We supply crews who survey quarries, power lines and farmland. They want an electric six-rotor drone that travels in an estate car and carries the cameras they already own.

1. Volume: 200 a year.
2. Size class: 1200 mm between opposite motor axes, as our customers' tenders name it.
3. Payload: 2 kg, hung underneath from four M4 screws on a 100 mm square, with 12 V at 2 A. Cameras are up to 150 mm wide and 200 mm tall.
4. Hover for 22 minutes with that payload, on a 22.2 V battery; crews have the chargers.
5. Take-off mass, payload included: at most 12 kg.
6. Packed for the car, the largest item fits in 800 x 650 x 550 mm and no other item is longer than 650 mm. Rigging takes ten minutes with hand tools, and nothing can be fitted in a wrong place.
7. The battery is changed in the field without tools.
8. With 1 to 2 kg of camera, at most a fifth of the rotors' vibration in a hover may reach it.
9. A level landing at 0.7 m/s with the motors already stopped leaves no permanent bend.
10. Works in drizzle and dust from -10 to 40 °C. No lead is exposed where branches can catch it.
11. A rotor that strikes something should cost a cheap piece, not the body.
12. Factory cost: at most USD 3,000 with battery, and USD 40,000 for all tooling.
13. The maker assembles and paints in house. It buys from ordinary suppliers of mouldings, castings, composites, machined and printed parts, sheet metal, extrusions, weldments, rubber, formed plastics and circuit boards.

# The design

**What has to be lifted**

My budget is 7.6 kg ready to fly. Adding up the pieces in aluminium comes nearer 8.7 kg, an estimate until one is weighed. I therefore size everything at 10.7 kg with the payload: 105 N, or 17.5 N a rotor. Gusts and climbs need about twice that, so each rotor should reach 36 N. The structure is checked at 38 N.

**Propeller, motor and battery**

On a 1200 mm circle neighbouring axes are 600 mm apart. A 21 inch propeller (533 mm) leaves 67 mm between tips. A 23 inch one would leave 16 mm. An 18 inch one needs a sixth more power for the same lift, and hover falls to about 19 minutes.

At full throttle the 21 x 7 turns at 4,700 rpm and takes 0.93 N m. Torque goes with thrust, so a hover takes 0.93 x 17.5/36 = 0.45 N m at about 3,280 rpm. The bought 5210 outrunner gives 0.8 N m continuously and 1.0 at peak, so it needs no gearing. Its own bearings carry the propeller.

With one bolt pitch for all, every motor would take a propeller of either hand, and a wrong one tips the machine over at take-off. So the two propeller bolts stand 12 mm apart on clockwise motors and 10 mm on anticlockwise ones. A wrong propeller's holes lie 1 mm off the threads, where the screws have 0.1 mm of play. The cap has a pair of holes for each pitch and fits both.

Six shafts at 155 W, with 85% efficiency, draw 1.1 kW. The camera and electronics add 30 W. A 22 Ah pack holds 488 Wh, and 22 minutes uses 414 Wh, or 85% of it. A 16 Ah pack saves 0.7 kg but gives only about 18 minutes.

**Arms that come off**

Swept, the machine is 1.73 m across, so the arms must fold or come off. Arms hinged down from about 320 mm radius would hang, with their propellers, 546 mm below the arms' plane. With the 122 mm above it that is 668 mm, where the limit is 550, and their leads would have to cross a hinge. So the arms unplug.

Each arm has a turned spigot that enters a turned socket by 17 mm and centres on a 56 mm pilot. A captive M62 x 1.5 ring pulls flange to socket, metal on metal. At full thrust the joint sees 36 N less about 5 N of arm weight, at 297 mm. Over the face's core radius of 14.3 mm, keeping it shut takes about 650 N. The ring at 18 N m gives 1,400 N with a friction of 0.2.

A key in the socket sits below for clockwise arms and above for anticlockwise ones. An arm of the wrong hand stops 7.6 mm short, before its ring finds the thread. Power and signal pass through one plug inside, and an O-ring seals the pilot.

**A frame that carries, skins that cover**

A carbon shell could be body and frame in one, about 1 kg lighter. But it means hours of hand lay-up on every hull, and 12 kg leaves room for metal. The cost aim decides: a welded aluminium frame under plain plastic skins.

The frame is a hexagon of 50 x 60 x 1 mm box tube whose corners are six 60 x 1 mm root tubes. Full thrust bends a root tube where the outer walls meet it: 38 N x 415 mm / 2,690 mm³ = 6 MPa, against 110 MPa allowed beside welds. Single spots there see 16 MPa; their fatigue life is still to be worked out.

The skins are 0.8 mm ABS, vacuum formed. They are almost 600 mm across the roots, and injection moulds of that size would eat the tooling money. ABS grows about 0.7 mm more than the frame in 35 K, so sponge rings let the skins creep, and they stop 1.5 mm short of the lock rings.

**The arm as a fuse**

The arm is a 40 x 0.8 mm tube in 6063-T6 with two 6 mm holes, above and below, near its inner end. There the section modulus is about 760 mm³ at 241 mm from the motor. Full thrust gives 12 MPa, and the tube yields from about 530 N. The root tube's section yields from 110 x 2,690 / 415 = 710 N. By these sections the drilled tube goes first, but spots at the root welds may yield from about 260 N.

**Keeping the motors cool and covered**

Motor and speed controller sit on the two faces of one aluminium mount, which leads heat into the tube. The pod round them breathes through slots in its floor, so the vents look down. The motor's fan should move about 2 litres a second, which 50 W warms by 20 K.

There are 1,200 of each pod half and collar a year. That justifies moulds, with 1.1 mm walls and drafted posts. The spigots, sockets and mounts, equally many, are turned and milled from round stock and need no mould.

**Legs that spring**

Two bent tubes, 12 x 1.5 mm, carry both skids and act as the springs. Standing, each leg takes 26 N at 284 mm outside its pivot: 26 x 284 / 116 mm³ = 64 MPa. I estimate 250 to 290 MPa in the 0.7 m/s landing. 6061-T6 yields at about 270, so the bows are 7075-T6, at 500.

Each bow rocks on two pivots, so its bending stays in its crown. The saddles bolt through the skin to a folded floor pan. A channel over each bow leads the load to the pan's flanges, and through them to the frame.

**A quiet camera**

The payload plate stands on four silicone dampers of 3.2 N/mm. Two kilograms bounce at 12.7 Hz and one at 18 Hz. The rotors turn at 52 to 55 Hz, so 6 to 14% passes. Stiff mounts would pass all of it. A washer under each damper catches the plate if the rubber tears.

**Battery, boards and leads**

The battery lies under a hinged dome held by a ball catch, on a tray with two straps. The tray's end stops screw to the frame. Below it are the deck with the flight controller, then the round distribution board with six outlets. The board also has 5 V and 12 V regulators, each with its own fuse; the 12 V one feeds the camera.

Main leads are 8 AWG. Each arm has 14 AWG, run inside the tube to a 40 A controller. Positive and negative lie together to keep their field off the compass, which sits 43 mm above the battery.

**Building and mending it**

The frame is welded in a jig, fitted with floor and sockets, and bonded into the lower skin. The upper skin follows, then paint, legs, board, deck and tray. Arms are built on the bench, with the motor plugged up before the pod closes. Each is then run, to see that key, bolt pitch and sense of turning belong to one hand. In service an arm comes off with a 1.5 mm key and a hook spanner. The tray lifts out over the main socket without disturbing its leads.

**Check against the brief**

- Volume: met; no process here is strained by 200 a year, and the brief's suppliers cover them all.
- Size class: met, 1200 mm.
- Payload: met, with its M4 square and 12 V at 2 A, but for sway. The mount stands 279 mm above the ground. The bows give about 30 mm in the rated landing, which leaves some 250. Between the aerials there are 166 mm, which leaves a 150 mm camera 8 mm a side, so its sway on the dampers is to be tested; if it touches, the aerials must move outward.
- Hover: 22 minutes by calculation, on 85% of a new pack; to be flown, above all at -10 °C. A pack that gives less must be warmed or larger.
- Mass: met, at an estimated 10.7 kg against 12.
- Packing: met. The body is 717 x 560 x 492 mm, within 800 x 650 x 550, and an arm with its propeller turned in line is 580 mm long, against 650.
- Rigging in ten minutes: to be tested. Nothing in a wrong place: met for the arms, by the key, and for a replacement propeller, by its bolt pitch. Spares must be our own, since one bought elsewhere may have 12 mm in either hand. The 10 mm pitch is still to be settled with the makers of motors and propellers and tried on samples; it may raise the price.
- Battery without tools: met; catch, straps and plug open by hand.
- Vibration: 14% vertically by calculation, against 20%. Silicone 1.4 times as stiff, at speed or in the cold, would use that up, so its stiffness is to be measured; sideways to be tested.
- Landing: to be tested. By estimate the bows reach 290 MPa against 500, but the skids' tees and the floor's welds are unproved.
- Weather: to be tested, with the motors' heat at 40 °C. There is a 2 mm gap round each motor's boss, and the barometer's breather is open. No lead is exposed on the arms or hull; the camera's own still needs a clip.
- Cheap failure: missed by estimate. Single spots at the root welds may yield from about 260 N, before the arm does. And since the tube is bonded to its spigot and mount, a break costs more of the arm than the tube. Before release the tube must be weakened until it folds before those welds yield, upward and sideways; tests on a welded frame must show that, and that enough stiffness and fatigue life remain. Its end joints must also come apart, so that the tube alone is replaced.
- Cost: not costed; quotes are needed to set against USD 3,000 each and USD 40,000 of tooling. Formed skins, a frame of stock tube and small moulds serve it.

Two more weak spots. I estimate the arms' first modes at 66 to 83 Hz: clear of a hover, but bursts above 70% thrust run through them, so levels need measuring on a stand. If they are too high, the arm must be stiffened. And at full throttle the motor has only 7% of its peak torque in hand; if the stand shows less, a larger one is needed.

In the model that follows the tube is not yet weakened, and its ends are still bonded.

design.py (build123d, millimetres) builds the pieces and their assembly, and ends with product, the parts list, where each made piece names the folder of its shop programs. Its other words: bodies: what moves as one, the first standing still; joins: how the copies of a body hold; joints: a tree, each at 0 in the pose drawn; holds_by: the pair that keeps a setting, or hand, or load; stops: copies that meet at the end of a range; cables: drawn only; order: each copy with the way it comes from, and how far; show: about six seconds of the product at work; slings: cloth or cord fast to two bodies; carries: the load of its use; yearly: how many are made in a year; spec: the ratings, loads, sizes and flows of such a product; drives: what moves each axis; tools: tool points with their payload; balances: it walks, flies, swims or balances. Part 1 of 3:

FILE: design.py
"""1200 hexacopter: closed hull, hinged dome, six plug-in arms with covered motors, skids on two bows."""
import functools
import math

from build123d import *


# ---- Layout. Heights in the hull, arms and pods count from the plane of the arms.
ARMS = 6
ARM_PLANE = 370
MOTOR_CIRCLE = 1200
MOTOR_R = MOTOR_CIRCLE / 2
BLADE_ANGLES = (90, -22, 20, 90, -22, 22)
M3_CLEAR, M4_CLEAR = 3.4, 4.5
BOND = 0.1  # glue line
TUBE_PLAY = 0.3  # on the diameter, round what is bonded in a tube's raw bore; a jig holds it in line, on its shoulder, while it cures
CUT_PLAY = 0.4  # round a tab or a body that passes through a cut plate
PLATE_T = 2

HULL_R, HULL_WALL, SEAM = 177, 0.8, 0.16  # SEAM: the glue line between the skins
SHOULDER = (26, 48)  # width and height of the upper skin's ellipse
BELLY = (56, 66)  # the same for the lower skin
ROOT_R, ROOT_END, ROOT_BLEND = 32, 295, 22
FLARE_START, FLARE_R, FLARE_END = 140, 38, 235
CUFF_R, CUFF_X = 34, (268, 278)
SKIN_END = ROOT_END - 1  # room for the skins to grow by 0.7 in 35 K without meeting the lock rings
HATCH_R, LAND_RING_R, LAND_LUG_R, HINGE_PAD = 128, 135, 5, (46, 143.5)  # the hatch, and the laminate ring under its land
SCOOP_Y, SCOOP_R, SCOOP_DEPTH, SCOOP_DRAFT, SCOOP_BLENDS = -166, 30.5, 15, 8, (6, 2.5)  # two fingers reach 10 under the lid
STRIP_W, STRIP_T, STRIP_R = 12, 0.8, 175.4  # laps the seam from inside, from one root to the next
STRIP_BENDS = [(STRIP_R, 13.4, 2), (23.5, -71, 6)]  # from its middle outward: radius, angle, and the straight that follows
LAND_Z, BELLY_Z = SHOULDER[1], -BELLY[1]

# ---- Frame: a welded hexagon of box tube whose corners are the six root tubes. It carries the arms' moments, and the skins carry none
# Full thrust puts 8 MPa into a root tube and 16 beside the welds, and lifts a motor by 0.6. The arms' first modes lie at 66 to 83 Hz, over the
# rotors' 49 to 55 in a hover. As welded, a root tube's section yields from 710 N at the motor,
# but single spots at its welds may from about 260; the arm, at its break holes, yields from 530.
FRAME_R, FRAME_BOX, FRAME_WALL, FRAME_CORNER = 135, (50, 60), 1, 3  # to the middle of a side; its width and height
FRAME_IN, FRAME_TOP = FRAME_R - FRAME_BOX[0] / 2, FRAME_BOX[1] / 2
BAY_SIN, BAY_COS = math.sin(math.pi / ARMS), math.cos(math.pi / ARMS)
FRAME_LIP, WELD_PLAY = 9, 0.1  # from an arm's plane to the sawn ends of the sides
FRAME_SIDE_L = 2 * (FRAME_R * BAY_SIN - FRAME_LIP) / BAY_COS
ROOT_TUBE_D, ROOT_TUBE_WALL, ROOT_TUBE_START = 60, 1, 107.5
ROOT_TUBE_PROUD, ROOT_NOTCH_R = 2, 10  # its inner end follows the frame's walls, and leaves a land for the weld
DIAPHRAGM_X, DIAPHRAGM_T, DIAPHRAGM_BORE = 130, 0.8, 38  # keeps the tube round where the sides' flanges meet; the root plug passes through it
RIVET_D, RIVET_HOLE, RIVET_HEAD, RIVET_TAIL = 3.2, 3.3, (6.4, 1), (4.4, 2.5)  # ISO 15977 blind rivets
RIVET_NUT_D, RIVET_NUT_HEAD, RIVET_NUT_L = 5.1, (7, 0.8), 7  # M3 blind rivet nuts, as set

# ---- Lid. It is hinged at the nose, so the airstream holds it down; catch and scoop lie at the dome's rear edge. Its y counts toward the hinge
DOME_R, DOME_H, DOME_WALL, DOME_CROWN = 145, 73, 0.9, 2
DOME_Z = LAND_Z + 1.2
NOTCH_D, NOTCH_H, NOTCH_Y = 50, 3, DOME_R + 14  # scallops for the hinge and the fingers
LID_GAP = 4  # land to dome ring
DOME_RING_R = 143.7
GASKET_R, GASKET_T = (129, 134), 6  # soft EPDM foam, squeezed by a third at 5 kPa: 11 N at the catch
HINGE_Y, HINGE_W, LEAF_T, LEAF_L, LID_SWING = 147, 40, 1, 12.5, 110
HINGE_Z = LAND_Z + LID_GAP / 2
HINGE_SCREW_Y, HULL_LEAF_X, LID_LEAF_X = 138.5, 15.5, 6.5
CATCH_Y, CATCH_TAB_R, LID_TAB_R, CATCH_D = -120, 10, 13, 8  # it lets go at 30 N, which with the gasket's push is 18 N at the rim
STAY_D, STAY_KNOT, STAY_HOLE, STAY_TAB_R = 1.5, 5, 3.2, 12  # two cords stop the open lid: 85 N in each for 50 N at its rim
STAY_ANCHOR = (129, 35.5)  # in the two rear ribs: radius and height
STAY_X, STAY_Y = (STAY_ANCHOR[0] * f(math.radians(-180 / ARMS)) for f in (math.cos, math.sin))
BRIDGE_W, BRIDGE_T, BRIDGE_BEND_R, BRIDGE_END_R, BRIDGE_TOP = 20, 1, 1.5, 2, 104.6  # carries the compass from hinge to catch, under the dome's crown
BRIDGE_FEET = ((-126, -113, 65), (142.5, 131, 50))  # each foot's end and heel, and the slope of its leg
GPS_D, GPS_H, GPS_PITCH, GPS_PAD = 50, 14, 30, (20, 20, 3)  # two screws set and keep its heading

# ---- Floor, ribs, deck and battery tray
# The floor is a pan whose six flanges are bonded and riveted inside the frame. Every screw in it bears on metal, through a hole in the skin.
FLOOR_T, FLOOR_R, FLOOR_HOLE_D, FLOOR_WINDOW = 0.8, FRAME_IN - BOND, 60, (72, 40, 24)  # FLOOR_R: to the outside of a flange
FLOOR_Z = BELLY_Z + HULL_WALL
FLOOR_TOP = FLOOR_Z + FLOOR_T
FLOOR_FLANGE = ((42, -32), (26, -14))  # half width and height at its shoulder and at its top, clear of the root tubes
FLOOR_RIVETS = [(s * 20, -21) for s in (1, -1)]  # along a side of the frame, and height
SKIN_HOLE_D = 8  # round screw heads and hangers
RIB_T, RIB_FOOT, RIB_POST, RIB_TENON = 2, 124, 132.5, 129.5
COLUMN_PITCH = (112, 64)
DECK_SPACER, TRAY_SPACER, BOARD_SPACER, SOCKET_SPACER = 30, 25, 10, 55
DECK_SIZE, DECK_OPENING = (144, 134), (46, 38)
DECK_Z = FLOOR_TOP + DECK_SPACER
DECK_TOP = DECK_Z + PLATE_T
TRAY_Z = DECK_TOP + TRAY_SPACER
TRAY_T, TRAY_W = 1, 106
TRAY_TOP = TRAY_Z + TRAY_T
BATTERY, BATTERY_PAD = (91, 206, 66), (76, 190, 2)
TRAY_STOP_Y, TRAY_STOP_W, TRAY_STOP_H = FRAME_IN - RIVET_NUT_HEAD[1], 48, 28  # the stops are screwed to the frame, which so carries the battery
STOP_SCREWS = [(s * 16, 3) for s in (1, -1)]  # along a side of the frame, and height
STOP_PAD = (44, 12, 5)  # they take a pack up to 210 long
STRAP_Y, STRAP_W, STRAP_T = 62, 20, 1.5
MAIN_PLUG_X, MAIN_PLUG, MAIN_FLANGE, MAIN_SCREW_Y = -88, (13, 28), (18, 48, 6), 19.5  # AS150U in a panel holder
MAIN_SOCKET_Z = FLOOR_TOP + SOCKET_SPACER  # it stands on the floor, so the tray goes in and out without touching a lead
FITTING_D, AERIAL_D = 12, 6.35  # M12 panel fittings, SMA bulkheads
VENT_BORE = 8  # open to the air, so that the barometer follows a climb within a hundredth of a second
SWITCH_AT, BUZZER_AT, LAMP_AT, VENT_AT, OUTLET_AT = (-22, -98), (22, -98), (22, 98), (-22, 98), (88, 26)
FITTINGS = (SWITCH_AT, BUZZER_AT, LAMP_AT, VENT_AT, OUTLET_AT)
AERIALS = ((88, -34), (-88, 34))

# ---- Distribution board and avionics
BOARD_R, BOARD_T = 50, 1.6
BOARD_Z = FLOOR_TOP + BOARD_SPACER
BOARD_TOP = BOARD_Z + BOARD_T
BOARD_HOLE_R, BOARD_HOLE_ANGLE, BOARD_HOLE_D = 43, 100, 3.2
XT60_R, XT60_PITCH, XT60_HOLE = 41, 7.2, 2.7  # the outlets' pins: radius, pitch and hole
SIGNAL_AT = (37, 14)  # each arm's signal socket: along and beside its outlet
MAIN_LEAD_Y, MAIN_LEAD_HOLE = 7, 4.8
PLUG_GRIP = 0.05
CONTROL_HEADER, PAYLOAD_HEADER = (12, -10), (12, 14)
CONTROLLER, CONTROLLER_Y, CONTROLLER_PAD_T = (58, 39, 17), -42, 3
RADIO, RADIO_Y = (60, 42, 18), 43
RECEIVER, RECEIVER_X = (36, 22, 12), 50
POWER_MODULE, POWER_MODULE_X = (36, 26, 14), -48

TUBE_D, BOW_WALL, SKID_WALL = 12, 1.5, 1
SKID_X, SKID_L = 350, 552
# The bows are the springs, of 7075-T6, which yields at 500 MPa. At 10.7 kg they carry 65 MPa standing, 250 to 290 in a landing at 0.7 m/s
# with the motors cut, and 420 to 460 after a drop of 100. Each rocks on two pivots, so its bending stays in its crown and does not prise the floor.
# With a drag of 0.3, or on one skid, that landing puts at most 85 MPa into floor and beams and 55 into the frame.
BOW_Y, BOW_R, BOW_SPLAY = 70, 260, 14
TEE_R, TEE_L, TEE_H, TEE_WEB, TEE_SCREW = 8.5, 36, 28, 2.5, (12.5, 12.8)
TEE_BOSS, TEE_PILOT = (6.2, 7.4), 2.3  # for a 2.9 thread-forming screw
SLIT = 0.4  # between the halves of a tee
PEG_D, PEG_L, PEG_HOLE, LEG_PEG = 3, 2, 3.2, 20  # pegs in a tee enter cross holes in skid and leg
SKID_Z = TEE_R
SADDLE_X, SADDLE, SADDLE_CORNER, SADDLE_PITCH = 66, (12, 35, 7.5), 3, 23  # its base: along the bow, across it, and thick
SADDLE_GAP, CHEEK_T, PIVOT_DROP, PIVOT_HOLE, SADDLE_H = TUBE_D + 0.1, 3, 14, 4.2, 19.5  # the pivot lies on the bow's neutral axis
SADDLE_FORK = SADDLE_GAP + 2 * CHEEK_T
BEAM_T, BEAM_H, BEAM_SLOPE, BEAM_RELIEF = 1.2, 10, (30, 3), 2  # a channel over each bow, as wide as its saddles, whose walls rise to the frame
BOW_Z = ARM_PLANE + FLOOR_Z - PIVOT_DROP
BOW_CORNER = SKID_X - (BOW_Z - SKID_Z) * math.tan(math.radians(BOW_SPLAY))
BOW_FOOT = (SKID_X - TUBE_D / 2 * math.sin(math.radians(BOW_SPLAY)), SKID_Z - BOW_Z + TUBE_D / 2 * math.cos(math.radians(BOW_SPLAY)))
PAYLOAD_PLATE, PAYLOAD_PITCH, PAYLOAD_T = 116, 100, 1.5  # four M4 on a 100 square
CLINCH_HOLE, STANDOFF_L = 7.1, 18  # the payload seats on standoffs, 2.3 clear of the hangers' screws
# The plate stands on four hollow dampers of 3.2 N/mm: 2 kg sinks 1.5 and bounces at 13 Hz, 1 kg at 18, and 6 to 14% of the rotors' vibration passes.
# Each damper stands on a washer under a hanger that passes through the plate; the washer catches the plate if the rubber tears
DAMPER_PITCH, DAMPER_D, DAMPER_L, DAMPER_WALL, DAMPER_GRIP = (68, 88), 20, 11, 1.2, 0.2
DAMPER_SEAT, DAMPER_NECK, DAMPER_BORE, DAMPER_LIP = (15, 18), 14, 11, 15.4  # DAMPER_SEAT: its foot and its shoulder
HANGER_D, HANGER_L, CATCH_WASHER = 7, 20, (4.3, 20, 1)
HANGER_Z = FLOOR_Z - HANGER_L
PAYLOAD_Z = HANGER_Z + DAMPER_L

# ---- Arm coupling. Lengths count outward from the root's end
# A hook spanner (DIN 1810 A, 68 to 75) tightens the ring to 18 N m, which presses flange on socket with 1400 N or more, metal to metal.
# Keeping that face shut takes 270 N in a loaded hover and 650 at full thrust. The seal is radial, and takes none of it.
PILOT_D, PILOT_PLAY, PILOT_START, SPIGOT_BORE = 56, 0.12, -1, 50
THREAD_D, THREAD_PITCH, THREAD_START, THREAD_CHAMFER = 62, 1.5, -0.5, 1.1  # M62 x 1.5; both halves are hard anodised, and greased
THREAD_ALLOWANCE = (0.15, 0.1)  # the socket is cut so much under size and the ring so much over: 6g/6H after anodising
SOCKET_NOSE, SOCKET_FLOOR, SOCKET_REAR = 8, -9.5, -10.5
SLEEVE_D, SLEEVE_END, SLEEVE_RIVET = ROOT_TUBE_D - 2 * ROOT_TUBE_WALL - TUBE_PLAY, -20, -15  # bonded in the root tube, and clocked in it by two rivets
ROOT_TUBE_L = ROOT_END + THREAD_START - ROOT_TUBE_START
ROOT_SEAL_D, ROOT_SEAL_T = 2 * (CUFF_R - HULL_WALL + 0.2), 6  # sponge between root tube and skins, which lets them creep with heat
# The key is one with the socket, and bears on 1.5 x 7 of the spigot's skirt: 6 MPa from the propeller's 1.6 N m in a roll, 30 from the ring's drag.
KEY_W, KEY_PLAY, KEY_TIP_R, KEY_ROOT_R, KEY_TOP, KEY_BLEND, KEY_LEAD_IN = 6, 0.16, 24.6, 27.9, -1.4, 1.5, 0.6
# It lies below for a clockwise arm and above for an anticlockwise one. An arm of the wrong hand stops 7.6 short, before its ring finds the
# thread; turned over, it stops at the keyed plug.
KEY_TURNS = (0, 180)
SEAL, SEAL_GROOVE = (53, 1.5), (53.6, 3.3, 5.4)  # O-ring: bore and cord; its groove in the pilot: diameter, from and to
SKIRT_D, SPIGOT_NOSE = 53, -9
FLANGE_D, FLANGE_END = 60, 11.5
LOCK_NOTCHES, LOCK_NOTCH_D, LOCK_NOTCH_R = 60, 3, 30.4  # round the flange; the ring's lock screw enters one
JOURNAL_D, JOURNAL_END, TAIL_START, TAIL_END, TAIL_WALL, TAIL_RIVET = 52, 15, 42, 60, 0.8, 50
RING_D, RING_START, RING_END, RING_BORE, RING_RELIEF = 70, 0.5, 13.5, 52.4, (62.4, 8.5)
RING_CHAMFER, RING_SLOTS, RING_SLOT, RING_SLOT_BLEND = 0.8, 12, (6, 2.5), 1.6  # for the spanner: width and depth
LOCK_SCREW_AT, LOCK_SCREW_L = 9.75, 6
# Each plug's flange lies behind its panel, and two screws hold it. The carrier floats in the spigot, between its tabs' seats and a retaining ring.
CARRIER_Z, CARRIER_FLOAT, CARRIER_TAB_R = 0, 0.4, 27.4
CARRIER_SLOTS = ((0, KEY_W + KEY_PLAY), (120, 4.4), (240, 4.4))  # angle and width; the first is the key's
RETAINER, RETAINER_GAP, RETAINER_GROOVE = (46, 51.4, 0.8), 8, (51.4, -1, -0.1)  # bore, outside and thickness; the groove's diameter, from and to
ARM_PLUG, PLUG_PLAY, PLUG_NOSE = (22, 10), 0.1, (19.4, 7.4)  # XT60 with two signal contacts, panel type
PLUG_FLANGE, PLUG_BACK, PLUG_SCREW_PITCH, PLUG_LEAD_IN, PLUG_ENGAGED = (36, 14, 3), 8, 29, 0.6, 6.7
PLUG_MOUTH = SPIGOT_NOSE + 1  # inside the skirt, so the key finds its slot before the plugs meet
ARM_LEAD_D, ARM_LEAD_Y, SIGNAL_D, SIGNAL_Z, GROMMET_T = 3.5, 7, 2, 2, 4

ARM_R, ARM_WALL, SHELL_WALL, SHELL_RIB = 20, 0.8, 1.1, 1.1
SHELL_BLEND, FLOOR_BLEND = 0.6, 0.4  # inside corners of the collar and of the pod's bowl; roots of what stands on the bowl's floor
BREAK_HOLE_D, BREAK_HOLE_AT = 6, TAIL_END + 3.5  # above and below, under the collar's neck: here the arm is to give way in a crash, once its tube is weak enough to spare the root welds
TAIL_D = 2 * (ARM_R - ARM_WALL) - TUBE_PLAY
NECK_R = ARM_R + SHELL_WALL + 0.3  # where collar and pod close round the tube
COLLAR_X, COLLAR_R, COLLAR_BLENDS = (309, 338, 355, 364), (34, 32, NECK_R), (14, 16)
COLLAR_RIBS, COLLAR_RIB_T = 4, 0.9
POD_R, POD_FLAT, POD_TOP, POD_BLEND, POD_NECK, POD_HUB_HOLE = 46, 10, 44, 3, -49, 22
POD_BOTTOM, POD_LOWER_AXIS, POD_CORNER = -24, 60, SHELL_BLEND + SHELL_WALL
POST_R, POST_ANGLES, POST_D, POST_PILOT, POST_PILOT_L = 37, (25, -25, 131, -131), 5.6, 2.4, 24  # the first two clamp the mount's fork
# The motor's fan draws air in through the floor, past the speed controller and up through the stator, and drives it down outside a baffle
# and out again: about 2 litres a second in a hover, which 50 W warm by 20 K. All openings look down
BAFFLE_R, BAFFLE_TOP = 30.4, 6
INLET_W, INLET_PITCH, INLET_LENGTHS = 4.5, 7, (55, 52, 42, 24)
OUTLET_W, OUTLET_ARCS = 6, [(-10, 20), (41, 30), (-71, 30), (86, 28), (-114, 28), (147, 26), (-173, 26)]  # start and span

# ---- Motor mount: a plug in the arm's tube with a forked shelf; motor above, speed controller below
MOUNT_SHOULDER, MOUNT_DISC, MOUNT_PLUG_L, MOUNT_RIVETS = -39, 1.5, 28, (-54, -62)
SHELF_T, SHELF_END, SHELF_BLEND, SHELF_HOLE = 3, 38, 2, 14
SHELF_RIB_Y, SHELF_RIB_END, SHELF_RIB_BLEND = 16.5, -7, 6.5  # two ribs under the shelf, beside the speed controller
FORK_START, FORK_W, FORK_BLEND = 15, 22, 5
LEAD_HOLE_D, LEAD_HOLE_Z = 12, -11
ARM_TUBE_L = MOTOR_R + MOUNT_SHOULDER - ROOT_END - TAIL_START
ESC, ESC_X, ESC_PAD_T = (48, 26, 10), -6, 1
ESC_Z = -SHELF_T / 2 - ESC_PAD_T

# ---- Motor: a 5210 outrunner, bought complete and balanced. Heights count from its base
MOTOR_Z, MOTOR_BOLT_CIRCLE = SHELF_T / 2, 25  # four M3
BASE_D, BASE_T, BASE_TUBE, CLIP_RECESS, SHAFT_D = 34, 5, (21, 21), (12, 2), 6
STATOR_D, STATOR_Z, STATOR_H, STATOR_TEETH, END_WINDING = 52, 8.5, 10, 24, 3.5
ROTOR_D, ROTOR_BORE, ROTOR_Z, MAGNETS, AIR_GAP = 59, 56.6, (2.5, 23), 22, 0.4
FAN_VANES, FAN_H, BELL_ROOF_T, BELL_BOSS_D = 12, 5, 1.2, 18
PROP_Z = 47
# 4 mm pilot and two M3, 12 apart on a clockwise motor and 10 on an anticlockwise one, so that neither takes the other's propeller
PROP_PILOT, PROP_PILOT_L, PROP_BOLT_PITCH, PROP_THREAD_L = 4, 4, (12, 10), 7

# ---- Propeller 21 x 7, bought balanced in carbon laminate
# Its tips clear the collars by 16. They flap 3 at 15 m/s and 4 more in a roll of 200 degrees a second
PROP_HUB_D, PROP_HUB_T, PROP_EDGE, PROP_CAP_D, PROP_CAP_T = 23, 4.4, 0.8, 22, 2
BLADE = [  # radius, leading edge, trailing edge, blade angle, thickness
    (0, 13.5, -13.5, 0, 4.0), (15, 13.5, -13.5, 0, 4.0), (30, 14, -15.5, 7, 4.1), (45, 15.5, -19, 15, 4.1),
    (62, 17, -24, 19, 3.9), (80, 18.5, -28, 18, 3.6), (100, 19.5, -29.5, 16, 3.3), (125, 19.5, -28, 13, 3.0),
    (150, 19, -25, 11, 2.7), (175, 17.5, -21.5, 9.5, 2.4), (200, 15.5, -17.5, 8, 2.2), (222, 13.5, -14, 7.5, 2.0),
    (240, 11, -11, 7, 1.8), (253, 9, -8.5, 6.5, 1.7), (261, 6.5, -6, 6, 1.6), (266.5, 3.5, -3, 6, 1.5)]

# ---- Standard parts: head diameter and height, or width across flats and height
BUTTON_HEAD = {3: (5.7, 1.65, 2), 4: (7.6, 2.2, 2.5)}  # ISO 7380, with the key's size
SUNK_HEAD_D = 6.72  # ISO 10642 M3
WASHER = (3.2, 7, 0.5)  # ISO 7089 M3
LOCK_NUT = {3: (5.5, 2.4, 4), 4: (7, 3.2, 5)}  # ISO 10511: flats, hexagon's height, overall height
SPACER_AF, STUD_L, SPACER_THREAD_L = 5.5, 6, 8

UP = (Align.CENTER, Align.CENTER, Align.MIN)
DOWN = (Align.CENTER, Align.CENTER, Align.MAX)


def grid(dx, dy):
    return [(sx * dx / 2, sy * dy / 2) for sx, sy in ((1, 1), (-1, 1), (-1, -1), (1, -1))]


def polar(r, count, start=0):
    return [(r * math.cos(a), r * math.sin(a)) for a in (math.radians(start + 360 * k / count) for k in range(count))]


def half_section(points):
    """The half section (r, z) of a round piece, to be revolved about z."""
    return Plane.XZ * Face(Wire.make_polygon(points))


def upstand(outline, y, t):
    """A wall along x, bent up from a sheet on z = 0 at a radius of one thickness. Its outer face is at y, and its outline begins where the bend ends."""
    with BuildPart() as wall:
        with BuildSketch(Plane.XZ.offset(2 * t - y)):
            Rectangle(outline.edges().sort_by(Axis.Y)[0].length, t, align=UP[1:])
        revolve(axis=Axis((0, y - 2 * t, 2 * t), (1, 0, 0)), revolution_arc=90)
        extrude(Plane.XZ.offset(-y) * outline, t, dir=(0, -1, 0))
    return wall.part


COLUMNS = grid(*COLUMN_PITCH)
SADDLES = grid(2 * SADDLE_X, 2 * BOW_Y)
BEAM_HOLES = grid(2 * SADDLE_X, SADDLE_PITCH)
SADDLE_SCREWS = [(x, s * BOW_Y + y) for s in (1, -1) for x, y in BEAM_HOLES]
DAMPERS = grid(*DAMPER_PITCH)
PLUG_SCREWS = polar(PLUG_SCREW_PITCH / 2, 2, 90)
BOARD_HOLES = polar(BOARD_HOLE_R, 3, BOARD_HOLE_ANGLE)
POSTS = [polar(POST_R, 1, angle)[0] for angle in POST_ANGLES]
MOTOR_BOLTS = polar(MOTOR_BOLT_CIRCLE / 2, 4, 45)
PROP_BOLTS = [polar(pitch / 2, 2) for pitch in PROP_BOLT_PITCH]  # clockwise, anticlockwise
HULL_LEAF_HOLES = [(s * HULL_LEAF_X, HINGE_SCREW_Y) for s in (1, -1)]
LID_LEAF_HOLES = [(s * LID_LEAF_X, HINGE_SCREW_Y) for s in (1, -1)]
MAIN_SCREWS = [(MAIN_PLUG_X, s * MAIN_SCREW_Y) for s in (1, -1)]
GPS_SCREWS = [(0, s * GPS_PITCH / 2) for s in (1, -1)]
BELLY_SCREWS = [*BOARD_HOLES, *COLUMNS, *MAIN_SCREWS]
FITTING_HOLES = {6.8: AERIALS, FITTING_D + CUT_PLAY: FITTINGS}
BELLY_HOLES = {SKIN_HOLE_D: BELLY_SCREWS + DAMPERS, **FITTING_HOLES}
FLOOR_HOLES = {M3_CLEAR: BELLY_SCREWS, M4_CLEAR: SADDLE_SCREWS + DAMPERS, **FITTING_HOLES}
FRAME_HOLES = {RIVET_HOLE: FLOOR_RIVETS, RIVET_NUT_D: STOP_SCREWS}
LAND_HOLES = {M3_CLEAR: HULL_LEAF_HOLES, 8.2: [(0, CATCH_Y)]}


# ======== Hull and lid

@functools.cache
def hull_form(ellipse, inset=0, end=SKIN_END):
    """One half of the hull with its six roots, solid, standing on z = 0. inset gives the inside of the skin."""
    width, height = ellipse
    flat, top = HULL_R - width, height - inset
    with BuildPart() as root:
        with BuildSketch(Plane.XZ.rotated((180, 0, 0))):
            with BuildLine():
                TangentArc((FLARE_END, ROOT_R - inset), (FLARE_START, FLARE_R - inset), tangent=(-1, 0))
                Polyline((FLARE_END, ROOT_R - inset), (CUFF_X[0], ROOT_R - inset), (CUFF_X[1], CUFF_R - inset),
                         (end, CUFF_R - inset), (end, 0), (FLARE_START, 0), (FLARE_START, FLARE_R - inset))
            make_face()
        revolve(axis=Axis.X)
    with BuildPart() as form:
        with BuildSketch(Plane.XZ.rotated((0, 0, 180 / ARMS))):
            with BuildLine():
                EllipticalCenterArc((flat, 0), width - inset, top, start_angle=-90, arc_size=180)
                Polyline((flat, top), (0, top), (0, -top), (flat, -top))
            make_face()
        revolve(axis=Axis.Z)
        with PolarLocations(0, ARMS):
            add(root.part)
        fillet(form.edges(Select.NEW), ROOT_BLEND + inset)
        split(bisect_by=Plane.XY)
    return form.part


def shoulder_form(inset=0, end=SKIN_END):
    """The upper half, with the scoop for the fingers behind the catch."""
    r, floor, lean = SCOOP_R + inset, LAND_Z - SCOOP_DEPTH - inset, math.tan(math.radians(SCOOP_DRAFT))
    with BuildPart() as scoop:
        with Locations((0, SCOOP_Y, floor)):
            Cone(r - (LAND_Z - floor) * lean, r + 5 * lean, LAND_Z + 5 - floor, align=UP, rotation=(0, 0, -90))
        fillet(scoop.edges().sort_by(Axis.Z)[0], SCOOP_BLENDS[0] + inset)
    with BuildPart() as form:
        add(hull_form(SHOULDER, inset, end))
        add(scoop.part, mode=Mode.SUBTRACT)
        fillet(form.edges(Select.NEW), SCOOP_BLENDS[1] - inset)
    return form.part


def belly_form(inset=0, end=SKIN_END):
    return hull_form(BELLY, inset, end)


def hatch_outline(tab=CATCH_TAB_R):
    """The opening in the land and in the dome ring, with the tongue that carries the catch."""
    with BuildSketch() as hatch:
        Circle(HATCH_R)
        with Locations((0, CATCH_Y - tab)):
            SlotCenterToCenter(2 * tab, 2 * tab, rotation=90, mode=Mode.SUBTRACT)
        fillet([v for v in hatch.vertices() if abs(v.X) < 2 * tab and v.Y < CATCH_Y - 1], 4)
    return hatch.sketch


def make_upper_hull():
    with BuildPart() as hull:
        add(shoulder_form())
        add(shoulder_form(HULL_WALL, ROOT_END), mode=Mode.SUBTRACT)
        split(bisect_by=Plane.XY.offset(SEAM / 2))
        extrude(hatch_outline(), LAND_Z + 1, dir=(0, 0, 1), mode=Mode.SUBTRACT)
        for d, places in LAND_HOLES.items():
            with Locations(*places):
                Hole(d / 2)
    return hull.part


def saddle_openings():
    """The saddles pass through the skin, and seat on the floor."""
    with BuildSketch() as openings:
        with Locations(*SADDLES):
            RectangleRounded(SADDLE[0] + 1, SADDLE[1] + 1, SADDLE_CORNER + 0.5)
    return openings.sketch


def make_lower_hull():
    """Built belly up, as it lies on its tool."""
    with BuildPart() as hull:
        add(belly_form())
        add(belly_form(HULL_WALL, ROOT_END), mode=Mode.SUBTRACT)
        split(bisect_by=Plane.XY.offset(SEAM / 2))
        for d, places in BELLY_HOLES.items():
            with Locations(*[(x, -y) for x, y in places]):
                Hole(d / 2)
        extrude(saddle_openings(), 1 - BELLY_Z, dir=(0, 0, 1), mode=Mode.SUBTRACT)
    return hull.part


def strip_path():
    """Half of a seam strip's middle line, from the x axis to its end in the next root."""
    at, way = Vector(STRIP_R, 0), Vector(0, 1)
    with BuildLine() as path:
        for radius, angle, straight in STRIP_BENDS:
            arc = JernArc(at, way, radius, angle)
            way = arc % 1
            at = Line(arc @ 1, arc @ 1 + way * straight) @ 1
    return path.wire()


def make_seam_strip():
    """Bonded into the lower skin, it stands 6 above the seam and guides the upper skin down."""
    with BuildPart() as strip:
        with BuildSketch(Plane.XZ):
            with Locations((STRIP_R, 0)):
                Rectangle(STRIP_T, STRIP_W)
        sweep(path=strip_path())
        mirror(about=Plane.XZ)
    return strip.part


def make_land_ring():
    """Backs the gasket's land, the hinge and the catch. Its notches take the ribs' tenons, and clock the upper skin."""
    with BuildPart() as ring:
        with BuildSketch():
            Rectangle(HINGE_PAD[0], HINGE_Y, align=UP[1:])
            Circle(HINGE_PAD[1], mode=Mode.INTERSECT)
            Circle(LAND_RING_R)
            add(hatch_outline(), mode=Mode.SUBTRACT)
            with PolarLocations(HATCH_R, ARMS, 180 / ARMS):
                Circle(LAND_LUG_R)
            with PolarLocations(RIB_TENON - BOND, ARMS, 180 / ARMS):
                Rectangle(2 * LAND_LUG_R, RIB_T + 2 * BOND, align=(Align.MIN, Align.CENTER), mode=Mode.SUBTRACT)
            with Locations((0, SCOOP_Y)):
                Circle(SCOOP_R + SCOOP_BLENDS[1], mode=Mode.SUBTRACT)
            for d, places in LAND_HOLES.items():
                with Locations(*places):
                    Circle(d / 2, mode=Mode.SUBTRACT)
        extrude(amount=PLATE_T)
    return ring.part


def dome_form(inset=0):
    with BuildPart() as form:
        with BuildSketch(Plane.XZ):
            with BuildLine():
                EllipticalCenterArc((DOME_CROWN, 0), DOME_R - DOME_CROWN - inset, DOME_H - inset, start_angle=0, arc_size=90)
                Polyline((DOME_CROWN, DOME_H - inset), (0, DOME_H - inset), (0, 0), (DOME_R - inset, 0))
            make_face()
        revolve(axis=Axis.Z)
    return form.part


def make_dome():
    with BuildPart() as dome:
        add(dome_form())
        add(dome_form(DOME_WALL), mode=Mode.SUBTRACT)
        with GridLocations(0, 2 * NOTCH_Y, 1, 2):
            Cylinder(NOTCH_D / 2, 2 * NOTCH_H, mode=Mode.SUBTRACT)
    return dome.part


def make_dome_ring():
    with BuildPart() as ring:
        with BuildSketch():
            Circle(DOME_RING_R)
            add(hatch_outline(LID_TAB_R), mode=Mode.SUBTRACT)
            with PolarLocations((STAY_X + HATCH_R) / 2, 2):
                SlotCenterToCenter(HATCH_R - STAY_X, 2 * STAY_TAB_R)
            fillet([v for v in vertices() if abs(v.Y) < 2 * STAY_TAB_R and abs(math.hypot(v.X, v.Y) - HATCH_R) < 0.01], 5)
            with Locations(*LID_LEAF_HOLES, (0, CATCH_Y)):
                Circle(M3_CLEAR / 2, mode=Mode.SUBTRACT)
            with PolarLocations(STAY_X, 2):
                Circle(STAY_HOLE / 2, mode=Mode.SUBTRACT)
        extrude(amount=PLATE_T)
    return ring.part


def make_gasket():
    """Drawn at its free thickness: half of its squeeze lies in the land and half in the dome ring."""
    with BuildPart() as gasket:
        Cylinder(GASKET_R[1], GASKET_T, align=UP)
        Hole(GASKET_R[0])
    return gasket.part


def make_hull_leaf():
    """The hinge's fixed leaf, with its pin along x through the origin."""
    r, inner = LID_GAP / 2, LID_LEAF_X + 4.5
    with BuildPart() as leaf:
        with BuildSketch(Plane.XY.offset(-r)):
            with Locations((0, -LEAF_L)):
                Rectangle(HINGE_W, LEAF_L, align=UP[1:])
                Rectangle(2 * inner, LEAF_L, align=UP[1:], mode=Mode.SUBTRACT)
        extrude(amount=LEAF_T)
        with Locations(*[(s * (HINGE_W / 2 + inner) / 2, 0, 0) for s in (1, -1)]):
            Cylinder(r, HINGE_W / 2 - inner, rotation=(0, 90, 0))
        Cylinder(1, HINGE_W, rotation=(0, 90, 0))
        with Locations(*[(x, y - HINGE_Y, -r) for x, y in HULL_LEAF_HOLES]):
            Hole(M3_CLEAR / 2)
    return leaf.part


def make_lid_leaf():
    r, width = LID_GAP / 2, 2 * (LID_LEAF_X + 4.4)
    with BuildPart() as leaf:
        with Locations((0, -LEAF_L / 2, r)):
            Box(width, LEAF_L, LEAF_T, align=DOWN)
        Cylinder(r - 0.1, width, rotation=(0, 90, 0))
        Cylinder(1.03, width, rotation=(0, 90, 0), mode=Mode.SUBTRACT)
        with Locations(*[(x, y - HINGE_Y, r) for x, y in LID_LEAF_HOLES]):
            Hole(M3_CLEAR / 2)
    return leaf.part


def make_lid_stay():
    """Knotted behind a rib and over the dome ring. It lies in folds, and is as long as the lid's swing allows."""
    top, swing, bend, rise = LAND_Z + LID_GAP + PLATE_T, math.radians(LID_SWING), 3, 6.4
    reach, lift = HINGE_Y, LAND_Z + LID_GAP - HINGE_Z
    taut = math.dist((STAY_Y, STAY_ANCHOR[1]), (HINGE_Y - reach * math.cos(swing) + lift * math.sin(swing), HINGE_Z + reach * math.sin(swing) + lift * math.cos(swing)))
    fold = (taut + STAY_Y - (top - PLATE_T - STAY_ANCHOR[1]) + 5 * bend * (2 - math.pi / 2)) / 4
    z = STAY_ANCHOR[1]
    knots = [(STAY_Y - (RIB_T + STAY_KNOT) / 2 / BAY_COS, z), (0, top + math.sqrt(STAY_KNOT ** 2 - STAY_HOLE ** 2) / 2)]
    with BuildPart() as stay:
        with BuildLine(Plane.YZ):
            FilletPolyline(knots[0], (fold, z), (fold, z + rise), (-fold, z + rise), (-fold, z + 2 * rise), (0, z + 2 * rise), knots[1], radius=bend)
        with BuildSketch(Plane((0, *knots[0]), z_dir=(0, 1, 0))):
            Circle(STAY_D / 2)
        sweep()
        with Locations(*[(0, *knot) for knot in knots]):
            Sphere(STAY_KNOT / 2)
    return stay.part


def make_catch_socket():
    with BuildPart() as socket:
        revolve(half_section([(3.2, 1), (5.5, 1), (5.5, 0), (CATCH_D / 2, 0), (CATCH_D / 2, -9), (0, -9), (0, -7), (2.6, -7), (2.6, 0.4)]), Axis.Z)
    return socket.part


def make_catch_stud():
    with BuildPart() as stud:
        Cylinder(4, LID_GAP - 1, align=DOWN)
        Cylinder(1.9, 7, align=DOWN)
        with Locations((0, 0, -7.5)):
            Sphere(2.5)
        Hole(1.5, 4)
    return stud.part


def bridge_corners():
    """The bridge's middle line (y, z), from the catch to the hinge."""
    low, high = LAND_Z + LID_GAP + PLATE_T + BRIDGE_T / 2, BRIDGE_TOP - BRIDGE_T / 2
    front, rear = ([(end, low), (heel, low), (heel - math.copysign((high - low) / math.tan(math.radians(slope)), heel), high)] for end, heel, slope in BRIDGE_FEET)
    return front + rear[::-1]


def make_compass_bridge():
    """Its feet lie under the hinge's nuts and the catch's screw, and it lifts away with the lid."""
    corners = bridge_corners()
    with BuildPart() as bridge:
        with BuildLine(Plane.YZ):
            FilletPolyline(*corners, radius=BRIDGE_BEND_R + BRIDGE_T / 2)
        with BuildSketch(Plane((0, *corners[0]), x_dir=(1, 0, 0), z_dir=(0, 1, 0))):
            Rectangle(BRIDGE_W, BRIDGE_T)
        sweep()
        fillet([e for e in bridge.edges().filter_by(Axis.Z) if e.center().Y < corners[0][0] + 1 or e.center().Y > corners[-1][0] - 1], BRIDGE_END_R)
        with Locations(*LID_LEAF_HOLES, (0, CATCH_Y), *GPS_SCREWS):
            Hole(M3_CLEAR / 2, 2 * BRIDGE_TOP)
    return bridge.part


# ======== Inside the hull

def make_frame_side():
    """It lies along x, with y outward, and is mitred and coped to a root tube at each end. The holes in its inner wall also vent it for welding."""
    with BuildPart() as side:
        with BuildSketch(Plane.YZ):
            RectangleRounded(*FRAME_BOX, FRAME_CORNER)
            RectangleRounded(FRAME_BOX[0] - 2 * FRAME_WALL, FRAME_BOX[1] - 2 * FRAME_WALL, FRAME_CORNER - FRAME_WALL, mode=Mode.SUBTRACT)
        extrude(amount=FRAME_SIDE_L, both=True)
        for s in (1, -1):
            split(bisect_by=Plane((s * FRAME_SIDE_L / 2, 0, 0), z_dir=(-s * BAY_COS, BAY_SIN, 0)))
            with Locations(Plane((0, -FRAME_R, 0), x_dir=(0, 0, 1), z_dir=(s * BAY_SIN, BAY_COS, 0))):
                Cylinder(ROOT_TUBE_D / 2 + WELD_PLAY, ROOT_END, align=UP, mode=Mode.SUBTRACT)
        for d, places in FRAME_HOLES.items():
            with Locations(Plane.XZ.offset(FRAME_BOX[0] / 2)), Locations(*places):
                Hole(d / 2, 2 * FRAME_WALL)
    return side.part


def root_notch():
    """The vee in a root tube's inner end, seen from above: across the tube, and along it from its outer end."""
    apex, half = (FRAME_IN - ROOT_TUBE_PROUD) / BAY_COS - ROOT_END - THREAD_START, ROOT_TUBE_D / 2 + ROOT_NOTCH_R
    ends = apex - half * BAY_SIN / BAY_COS
    with BuildSketch() as notch:
        Polygon((0, apex), (-half, ends), (-half, ends - half), (half, ends - half), (half, ends), align=None)
        fillet(vertices(), ROOT_NOTCH_R)
    return notch.sketch


def make_root_tube():
    """Its rivet holes are drilled after welding, in a jig that sets all six level."""
    with BuildPart() as tube:
        Cylinder(ROOT_TUBE_D / 2, ROOT_TUBE_L, align=DOWN)
        Hole(ROOT_TUBE_D / 2 - ROOT_TUBE_WALL)
        extrude(Plane.YZ * root_notch(), ROOT_TUBE_D, both=True, mode=Mode.SUBTRACT)
        with Locations((0, 0, SLEEVE_RIVET - THREAD_START)):
            Cylinder(RIVET_HOLE / 2, 2 * ROOT_TUBE_D, rotation=(90, 0, 0), mode=Mode.SUBTRACT)
    return tube.part


def make_diaphragm():
    with BuildPart() as diaphragm:
        Cylinder(ROOT_TUBE_D / 2 - ROOT_TUBE_WALL - WELD_PLAY, DIAPHRAGM_T, align=UP)
        Hole(DIAPHRAGM_BORE / 2)
    return diaphragm.part


def floor_bed():
    """The flat of the pan, out to where its six bends begin."""
    corners = [Vector(s * FLOOR_FLANGE[0][0], FLOOR_R - 2 * FLOOR_T).rotate(Axis.Z, 360 / ARMS * k) for k in range(ARMS) for s in (1, -1)]
    with BuildSketch() as bed:
        Polygon(*corners, align=None)
        Circle(FLOOR_HOLE_D / 2, mode=Mode.SUBTRACT)
        with PolarLocations(FLOOR_WINDOW[0], 2):
            RectangleRounded(*FLOOR_WINDOW[1:], 8, mode=Mode.SUBTRACT)
        for d, places in FLOOR_HOLES.items():
            with Locations(*places):
                Circle(d / 2, mode=Mode.SUBTRACT)
    return bed.sketch


def floor_flange():
    edge = [(FLOOR_FLANGE[0][0], 2 * FLOOR_T), *[(x, z - FLOOR_Z) for x, z in FLOOR_FLANGE]]
    with BuildSketch() as flange:
        Polygon(*edge, *[(-x, y) for x, y in edge[::-1]], align=None)
        with Locations(*[(x, z - FLOOR_Z) for x, z in FLOOR_RIVETS]):
            Circle(RIVET_HOLE / 2, mode=Mode.SUBTRACT)
    return flange.sketch


def make_floor():
    with BuildPart() as floor:
        extrude(floor_bed(), FLOOR_T, dir=(0, 0, 1))
        with PolarLocations(0, ARMS):
            add(upstand(floor_flange(), FLOOR_R, FLOOR_T))
    return floor.part


def beam_end(side):
    """Where the gear beam's outer (side 1) or inner (-1) wall meets the floor's flange."""
    y = BOW_Y + side * SADDLE[1] / 2 + (BEAM_T if side < 0 else 0)
    return (FLOOR_R - FLOOR_T - WELD_PLAY - y * BAY_SIN) / BAY_COS


def beam_web():
    edge = [(beam_end(side) - BEAM_RELIEF, side * (SADDLE[1] / 2 - 2 * BEAM_T)) for side in (-1, 1)]
    with BuildSketch() as web:
        Polygon(*edge, *[(-x, y) for x, y in edge[::-1]], align=None)
        SlotOverall(2 * SADDLE_X - 3 * SADDLE[0], SADDLE[1] / 2, mode=Mode.SUBTRACT)
    return web.sketch


def beam_wall(side):
    end, foot, top = beam_end(side), 2 * BEAM_T, -FRAME_TOP - FLOOR_TOP
    edge = [(end - BEAM_RELIEF, foot), (end, foot + BEAM_RELIEF), (end, top), (end - BEAM_SLOPE[1], top), (end - BEAM_SLOPE[0], BEAM_H)]
    with BuildSketch() as wall:
        Polygon(*edge, *[(-x, y) for x, y in edge[::-1]], align=None)
    return wall.sketch


def make_gear_beam():
    """It lies in the floor over a bow, with y outward, and leads the saddles' loads up to the frame."""
    with BuildPart() as beam:
        extrude(beam_web(), BEAM_T, dir=(0, 0, 1))
        for side, turn in ((1, 0), (-1, 180)):
            add(upstand(beam_wall(side), SADDLE[1] / 2, BEAM_T), rotation=(0, 0, turn))
        with Locations(*BEAM_HOLES):
            Hole(M4_CLEAR / 2)
    return beam.part


def make_rib():
    """It stands on the frame, and carries the land. x is the radius in the hull, y the height."""
    top = LAND_Z - HULL_WALL - PLATE_T - BOND
    with BuildPart() as rib:
        with BuildSketch():
            Polygon((RIB_FOOT, FRAME_TOP), (RIB_POST, FRAME_TOP), (RIB_POST, top + PLATE_T - BOND), (RIB_TENON, top + PLATE_T - BOND), (RIB_TENON, top),
                    (HATCH_R, top), align=None)
            with Locations(STAY_ANCHOR):
                Circle(STAY_HOLE / 2, mode=Mode.SUBTRACT)
        extrude(amount=RIB_T)
    return rib.part


def make_deck():
    with BuildPart() as deck:
        with BuildSketch():
            Polygon(*[(sx * x, sy * y) for sx, sy in ((1, 1), (-1, 1), (-1, -1), (1, -1))
                      for x, y in [(DECK_SIZE[0] / 2, 26), (36, DECK_SIZE[1] / 2)][::sx * sy]], align=None)
            fillet(vertices(), 10)
            RectangleRounded(*DECK_OPENING, 6, mode=Mode.SUBTRACT)
            with Locations((0, RADIO_Y)):
                RectangleRounded(40, 24, 6, mode=Mode.SUBTRACT)
            with Locations(*COLUMNS):
                Circle(M3_CLEAR / 2, mode=Mode.SUBTRACT)
        extrude(amount=PLATE_T)
    return deck.part


def tray_bed():
    """The tray's bed, wings and holes, with tongues that run out to the bends of its end stops."""
    length = 2 * (TRAY_STOP_Y - 2 * TRAY_T)
    with BuildSketch() as tray:
        Rectangle(TRAY_W, 2 * STRAP_Y + STRAP_W + 16)
        Rectangle(COLUMN_PITCH[0] + 12, COLUMN_PITCH[1] + 14)
        Rectangle(-MAIN_PLUG_X + 14, MAIN_FLANGE[1] + 10, align=(Align.MAX, Align.CENTER))
        Rectangle(TRAY_STOP_W, length)
        fillet([v for v in tray.vertices() if abs(v.Y) < length / 2 - 1], 4)
        with GridLocations(40, 50, 2, 3):
            RectangleRounded(32, 42, 6, mode=Mode.SUBTRACT)
        with GridLocations(BATTERY[0] + 3, 2 * STRAP_Y, 2, 2):
            RectangleRounded(3, STRAP_W + 2, 1, mode=Mode.SUBTRACT)
        with Locations((MAIN_PLUG_X, 0)):
            RectangleRounded(MAIN_FLANGE[0] + 2 * CUT_PLAY, MAIN_FLANGE[1] + 2 * CUT_PLAY, 3, mode=Mode.SUBTRACT)
        with Locations(*COLUMNS):
            Circle(M3_CLEAR / 2, mode=Mode.SUBTRACT)
    return tray.sketch


def tray_stop():
    with BuildSketch() as stop:
        with Locations((0, 2 * TRAY_T)):
            Rectangle(TRAY_STOP_W, TRAY_STOP_H - 2 * TRAY_T, align=UP[1:])
        fillet(stop.vertices().group_by(Axis.Y)[-1], 3)
        with Locations(*[(x, z - TRAY_Z) for x, z in STOP_SCREWS]):
            Circle(M3_CLEAR / 2, mode=Mode.SUBTRACT)
    return stop.sketch


def make_battery_tray():
    with BuildPart() as tray:
        extrude(tray_bed(), TRAY_T, dir=(0, 0, 1))
        with PolarLocations(0, 2):
            add(upstand(tray_stop(), TRAY_STOP_Y, TRAY_T))
    return tray.part


def make_battery_pad():
    with BuildPart() as pad:
        with BuildSketch():
            RectangleRounded(*BATTERY_PAD[:2], 12)
        extrude(amount=BATTERY_PAD[2])
    return pad.part


def make_stop_pad():
    """Keeps the battery's ends off the tray's stops."""
    with BuildPart() as pad:
        with BuildSketch():
            RectangleRounded(*STOP_PAD[:2], 3)
        extrude(amount=STOP_PAD[2])
    return pad.part


def make_battery():
    with BuildPart() as battery:
        Box(*BATTERY, align=UP)
        fillet(battery.edges(), 4)
    return battery.part


def make_strap():
    """Round the battery and through the tray; its ring and overlap are left off"""
    height = TRAY_T + BATTERY_PAD[2] + BATTERY[2]
    with BuildPart() as strap:
        with BuildSketch(Plane.XZ) as loop:
            with Locations((0, -STRAP_T)):
                Rectangle(BATTERY[0] + 2 * STRAP_T, height + 2 * STRAP_T, align=UP[1:])
            fillet(loop.vertices().group_by(Axis.Y)[-1], 4 + STRAP_T)
            fillet(loop.vertices().group_by(Axis.Y)[0], STRAP_T)
            with BuildSketch(mode=Mode.SUBTRACT) as inside:
                Rectangle(BATTERY[0], height, align=UP[1:])
                fillet(inside.vertices().group_by(Axis.Y)[-1], 4)
        extrude(amount=STRAP_W / 2, both=True)
    return strap.part


def make_distribution_board():
    with BuildPart() as board:
        Cylinder(BOARD_R, BOARD_T, align=UP)
        with Locations(*BOARD_HOLES):
            Hole(BOARD_HOLE_D / 2)
        with GridLocations(0, 2 * MAIN_LEAD_Y, 1, 2):
            Hole(MAIN_LEAD_HOLE / 2)
        with PolarLocations(XT60_R, ARMS), GridLocations(0, XT60_PITCH, 1, 2):
            Hole(XT60_HOLE / 2)
    return board.part


def keyed_outline(width, height):
    """The section of an XT plug: two corners at one end are cut, so that it mates one way only."""
    with BuildSketch() as outline:
        Rectangle(width, height)
        chamfer(outline.vertices().group_by(Axis.X)[-1], height / 4)
    return outline.sketch

def make_outlet():
    """XT60PW-F, lying on the board; the origin is between its pins."""
    with BuildPart() as outlet:
        with Locations((3, 0, 0)):
            Box(9.4, 15.5, 8.4, align=UP)
        extrude(Plane.YZ.offset(7.7) * Pos(0, 4.2) * keyed_outline(13.6, 6.4), 7.6, dir=(1, 0, 0))
    return outlet.part


def make_outlet_plug():
    with BuildPart() as plug:
        extrude(Plane.YZ * keyed_outline(15.8, 8.2), 22, dir=(1, 0, 0))
        extrude(Plane.YZ * keyed_outline(13.6 - PLUG_GRIP, 6.4 - PLUG_GRIP), 7.8, dir=(1, 0, 0), mode=Mode.SUBTRACT)
    return plug.part


def make_main_socket():
    """Its solder cups lie in wells in the underside."""
    with BuildPart() as socket:
        with BuildSketch():
            RectangleRounded(*MAIN_PLUG, 2)
        extrude(amount=11.5)
        with BuildSketch():
            RectangleRounded(*MAIN_FLANGE[:2], 3)
        extrude(amount=MAIN_FLANGE[2])
        with GridLocations(0, 2 * MAIN_SCREW_Y, 1, 2):
            Hole(M3_CLEAR / 2)
        extrude(Rot(0, 0, 90) * keyed_outline(25, 10), 22, dir=(0, 0, 1))
        with GridLocations(0, 2 * MAIN_LEAD_Y, 1, 2):
            Hole(4, 3)
    return socket.part


def make_battery_plug():
    with BuildPart() as plug:
        with BuildSketch():
            RectangleRounded(*MAIN_PLUG, 2)
        extrude(amount=26)
        extrude(Rot(0, 0, 90) * keyed_outline(25 - PLUG_GRIP, 10 - PLUG_GRIP), 11, dir=(0, 0, 1), mode=Mode.SUBTRACT)
    return plug.part


def make_case(size, ribs=0):
    """A bought electronic unit in its case, with chamfered top edges and cooling grooves."""
    with BuildPart() as case:
        with BuildSketch():
            RectangleRounded(*size[:2], 3)
        extrude(amount=size[2])
        chamfer(case.edges().group_by(Axis.Z)[-1], 0.8)
        if ribs:
            with Locations((0, 0, size[2])), GridLocations(4, 0, ribs, 1):
                Box(1.5, size[1] - 12, 2, mode=Mode.SUBTRACT)
    return case.part


def make_pad(size):
    with BuildPart() as pad:
        Box(*size, align=UP)
    return pad.part


def make_gps():
    with BuildPart() as gps:
        Cylinder(GPS_D / 2, GPS_H, align=UP)
        fillet(gps.edges().sort_by(Axis.Z)[-1], 6)
        with Locations(*GPS_SCREWS):
            Hole(1.5, 6)
    return gps.part


def make_fitting(head_d, head_h, length, button=0):
    """An M12 panel fitting: head outside on z = 0, threaded barrel toward -z."""
    with BuildPart() as fitting:
        Cylinder(head_d / 2, head_h, align=UP)
        fillet(fitting.edges().sort_by(Axis.Z)[-1], 0.45 * head_h)
        Cylinder(FITTING_D / 2, length, align=DOWN)
        if button:
            Cylinder(button / 2, head_h + 2, align=UP)
    return fitting.part


def make_breather():
    """An open vent: the bore leads to four gauze windows under a rain hood."""
    with BuildPart() as breather:
        add(make_fitting(17, 12, 10))
        with Locations((0, 0, 7)):
            Cylinder(VENT_BORE / 2, 20, align=DOWN, mode=Mode.SUBTRACT)
        with Locations((0, 0, 4)), PolarLocations(0, 2, angular_range=180):
            Box(20, 5, 4, mode=Mode.SUBTRACT)
    return breather.part


def make_aerial():
    with BuildPart() as aerial:
        Cylinder(5, 22, align=UP)
        Cone(4.5, 3, 105, align=UP)
        fillet(aerial.edges().sort_by(Axis.Z)[-1], 2.5)
        Cylinder(AERIAL_D / 2, 11, align=DOWN)
    return aerial.part


# ======== Landing gear

LEG_HOLES = [Rot(0, 0, turn) * Pos(SKID_X, 0, SKID_Z - BOW_Z) * Rot(0, -BOW_SPLAY, 0) * Pos(0, 0, LEG_PEG) * Rot(0, 90, 0) for turn in (0, 180)]


def make_bow():
    """Two legs in one tube; the crown is at the origin, and each foot stands on a skid."""
    x, z = BOW_FOOT
    with BuildPart() as bow:
        with BuildLine(Plane.XZ):
            FilletPolyline((-x, z), (-BOW_CORNER, 0), (BOW_CORNER, 0), BOW_FOOT, radius=BOW_R)
        with BuildSketch(Plane((-x, 0, z), z_dir=(x - BOW_CORNER, 0, -z))):
            Circle(TUBE_D / 2)
            Circle(TUBE_D / 2 - BOW_WALL, mode=Mode.SUBTRACT)
        sweep()
        with Locations(*LEG_HOLES):
            Cylinder(PEG_HOLE / 2, 2 * TUBE_D, mode=Mode.SUBTRACT)
        with GridLocations(2 * SADDLE_X, 0, 2, 1):
            Cylinder(PIVOT_HOLE / 2, 2 * TUBE_D, rotation=(90, 0, 0), mode=Mode.SUBTRACT)
    return bow.part


def make_skid():
    with BuildPart() as skid:
        Cylinder(TUBE_D / 2, SKID_L)
        Hole(TUBE_D / 2 - SKID_WALL)
        with Locations((0, 0, BOW_Y), (0, 0, -BOW_Y)):
            Cylinder(PEG_HOLE / 2, 2 * TUBE_D, rotation=(0, 90, 0), mode=Mode.SUBTRACT)
    return skid.part


def make_skid_cap():
    bore = TUBE_D / 2 - SKID_WALL
    with BuildPart() as cap:
        Cylinder(TUBE_D / 2, 4, align=UP)
        fillet(cap.edges().sort_by(Axis.Z)[-1], 2)
        Cylinder(bore + 0.1, 10, align=DOWN)
        chamfer(cap.edges().sort_by(Axis.Z)[0], 0.8)
    return cap.part


def tee_form():
    """Half a tee before its seats and holes: the skid lies along x, the leg along y."""
    with BuildPart() as form:
        revolve(Face(Wire.make_polygon([(-TEE_L / 2 - 1, 0), (-TEE_L / 2, TEE_R), (TEE_L / 2, TEE_R), (TEE_L / 2 + 1, 0)])), Axis.X)
        revolve(Face(Wire.make_polygon([(0, 0), (TEE_R - 0.3, 0), (TEE_R - 0.3, TEE_H), (0, TEE_H + 1)])), Axis.Y)
        with BuildSketch() as web:
            x, y = TEE_SCREW[0] + 4.5, TEE_SCREW[1] + 2
            Polygon((-x, 0), (x, 0), (x, y + 1), (6, TEE_H - 1), (-6, TEE_H - 1), (-x, y + 1), align=None)
            fillet(web.vertices().group_by(Axis.Y)[1], 4)
        extrude(amount=TEE_WEB + SLIT / 2, taper=2)
        with Locations(TEE_SCREW):
            Cone(TEE_BOSS[0] / 2 + 0.2, TEE_BOSS[0] / 2, TEE_BOSS[1], align=UP)
        split(bisect_by=Plane.XY.offset(SLIT / 2))
    return form.part


def make_tee_half():
    """Two of these make a tee: each one's screw goes into the other's boss."""
    with BuildPart() as tee:
        add(tee_form())
        Cylinder(TUBE_D / 2, 2 * TEE_L, rotation=(0, 90, 0), mode=Mode.SUBTRACT)
        Cylinder(TUBE_D / 2 + 0.01, 2 * TEE_H, rotation=(-90, 0, 0), align=UP, mode=Mode.SUBTRACT)
        with Locations(*[(0, y, TUBE_D / 2 - PEG_L) for y in (0, LEG_PEG)]):
            Cylinder(PEG_D / 2, PEG_L + 0.5, align=UP)
        with Locations(TEE_SCREW):
            Hole(TEE_PILOT / 2)
        with Locations((-TEE_SCREW[0], TEE_SCREW[1])):
            Hole(3.2 / 2)
    return tee.part


def make_bow_saddle():
    """A fork for the bow, which runs along x. Its back is on z = 0, tapped M4 for two screws through beam and floor."""
    with BuildPart() as saddle:
        with BuildSketch():
            RectangleRounded(*SADDLE[:2], SADDLE_CORNER)
        extrude(amount=SADDLE[2])
        Box(SADDLE[0], SADDLE_FORK, SADDLE_H, align=UP)
        with Locations((0, 0, PIVOT_DROP - TUBE_D / 2 - 1)):
            Box(SADDLE[0], SADDLE_GAP, SADDLE_H, align=UP, mode=Mode.SUBTRACT)
        with GridLocations(0, SADDLE_PITCH, 1, 2):
            Hole(4 / 2)
        with Locations((0, 0, PIVOT_DROP)):
            Cylinder(PIVOT_HOLE / 2, SADDLE[1], rotation=(90, 0, 0), mode=Mode.SUBTRACT)
    return saddle.part


def make_payload_plate():
    with BuildPart() as plate:
        with BuildSketch():
            RectangleRounded(PAYLOAD_PLATE, PAYLOAD_PLATE, 8)
            RectangleRounded(PAYLOAD_PITCH, DAMPER_PITCH[1] - 2 * DAMPER_NECK, 12, mode=Mode.SUBTRACT)
            RectangleRounded(DAMPER_PITCH[0] - 2 * DAMPER_NECK, PAYLOAD_PITCH, 8, mode=Mode.SUBTRACT)
            fillet([v for v in vertices() if abs(v.X) < DAMPER_PITCH[0] / 2 and abs(v.Y) < DAMPER_PITCH[1] / 2 - DAMPER_NECK + 1], 6)
            with Locations(*DAMPERS):
                Circle(DAMPER_NECK / 2, mode=Mode.SUBTRACT)
            with GridLocations(PAYLOAD_PITCH, PAYLOAD_PITCH, 2, 2):
                Circle(CLINCH_HOLE / 2, mode=Mode.SUBTRACT)
        extrude(amount=PAYLOAD_T)
    return plate.part


def make_damper():
    """A hollow ball. Its foot grips the hanger; its neck is buttoned into the plate, and clears the hanger by 2 all round."""
    (foot, shoulder), neck, bore, t = (d / 2 for d in DAMPER_SEAT), DAMPER_NECK / 2, DAMPER_BORE / 2, DAMPER_WALL
    top, lip = DAMPER_L - 1, DAMPER_L + PAYLOAD_T
    with BuildPart() as damper:
        with BuildSketch(Plane.XZ):
            with BuildLine():
                ThreePointArc((foot, 0), (DAMPER_D / 2, top / 2), (foot, top))
                Polyline((foot, top), (shoulder, top), (shoulder, DAMPER_L), (neck, DAMPER_L), (neck, lip), (DAMPER_LIP / 2, lip), (neck - 0.5, lip + 1.5),
                         (bore, lip + 1.5), (bore, top - t), (neck, top - t))
                ThreePointArc((neck, top - t), (DAMPER_D / 2 - t, top / 2), (neck, t))
                Polyline((neck, t), (HANGER_D / 2 - DAMPER_GRIP, t), (HANGER_D / 2 - DAMPER_GRIP, 0), (foot, 0))
            make_face()
        revolve(axis=Axis.Z)
    return damper.part


# ======== Arm coupling, built along z, which points outward along the arm

LEAD_IN = 0.5
PILOT_R, SEAT_R = (PILOT_D - PILOT_PLAY) / 2, PILOT_D / 2
SOCKET_THREAD = [(THREAD_D / 2 - THREAD_CHAMFER, SOCKET_NOSE), (THREAD_D / 2, SOCKET_NOSE - THREAD_CHAMFER), (THREAD_D / 2, THREAD_START + THREAD_CHAMFER)]
SOCKET_INSIDE = [(SEAT_R + LEAD_IN, SOCKET_NOSE), (SEAT_R, SOCKET_NOSE - 3 * LEAD_IN), (SEAT_R, KEY_TOP), (KEY_TIP_R, KEY_TOP), (KEY_TIP_R, SOCKET_FLOOR)]
SLEEVE_OUTSIDE = [(SLEEVE_D / 2 - LEAD_IN, SLEEVE_END), (SLEEVE_D / 2, SLEEVE_END + 1), (SLEEVE_D / 2, THREAD_START),
                  (THREAD_D / 2 - THREAD_CHAMFER, THREAD_START), SOCKET_THREAD[-1]]
SLEEVE_INSIDE = [(SEAT_R, SLEEVE_END), (SEAT_R, SOCKET_REAR)]
SPIGOT_PILOT = [(SKIRT_D / 2 - LEAD_IN, SPIGOT_NOSE), (SKIRT_D / 2, SPIGOT_NOSE + LEAD_IN), (SKIRT_D / 2, PILOT_START), (PILOT_R - LEAD_IN, PILOT_START),
                (PILOT_R, PILOT_START + 1), (PILOT_R, SOCKET_NOSE), (FLANGE_D / 2, SOCKET_NOSE), (FLANGE_D / 2, FLANGE_END)]
SPIGOT_TAIL = [(TAIL_D / 2 - 0.4, TAIL_END), (TAIL_D / 2, TAIL_END - 1), (TAIL_D / 2, TAIL_START), (ARM_R, TAIL_START),
               (JOURNAL_D / 2, JOURNAL_END), (JOURNAL_D / 2, FLANGE_END)]
SPIGOT_INSIDE = [(SPIGOT_BORE / 2 + 0.3, SPIGOT_NOSE), (SPIGOT_BORE / 2, SPIGOT_NOSE + 0.3), (SPIGOT_BORE / 2, JOURNAL_END),
                 (ARM_R, TAIL_START - 4.5), (TAIL_D / 2 - TAIL_WALL, TAIL_START - 0.5), (TAIL_D / 2 - TAIL_WALL, TAIL_END)]
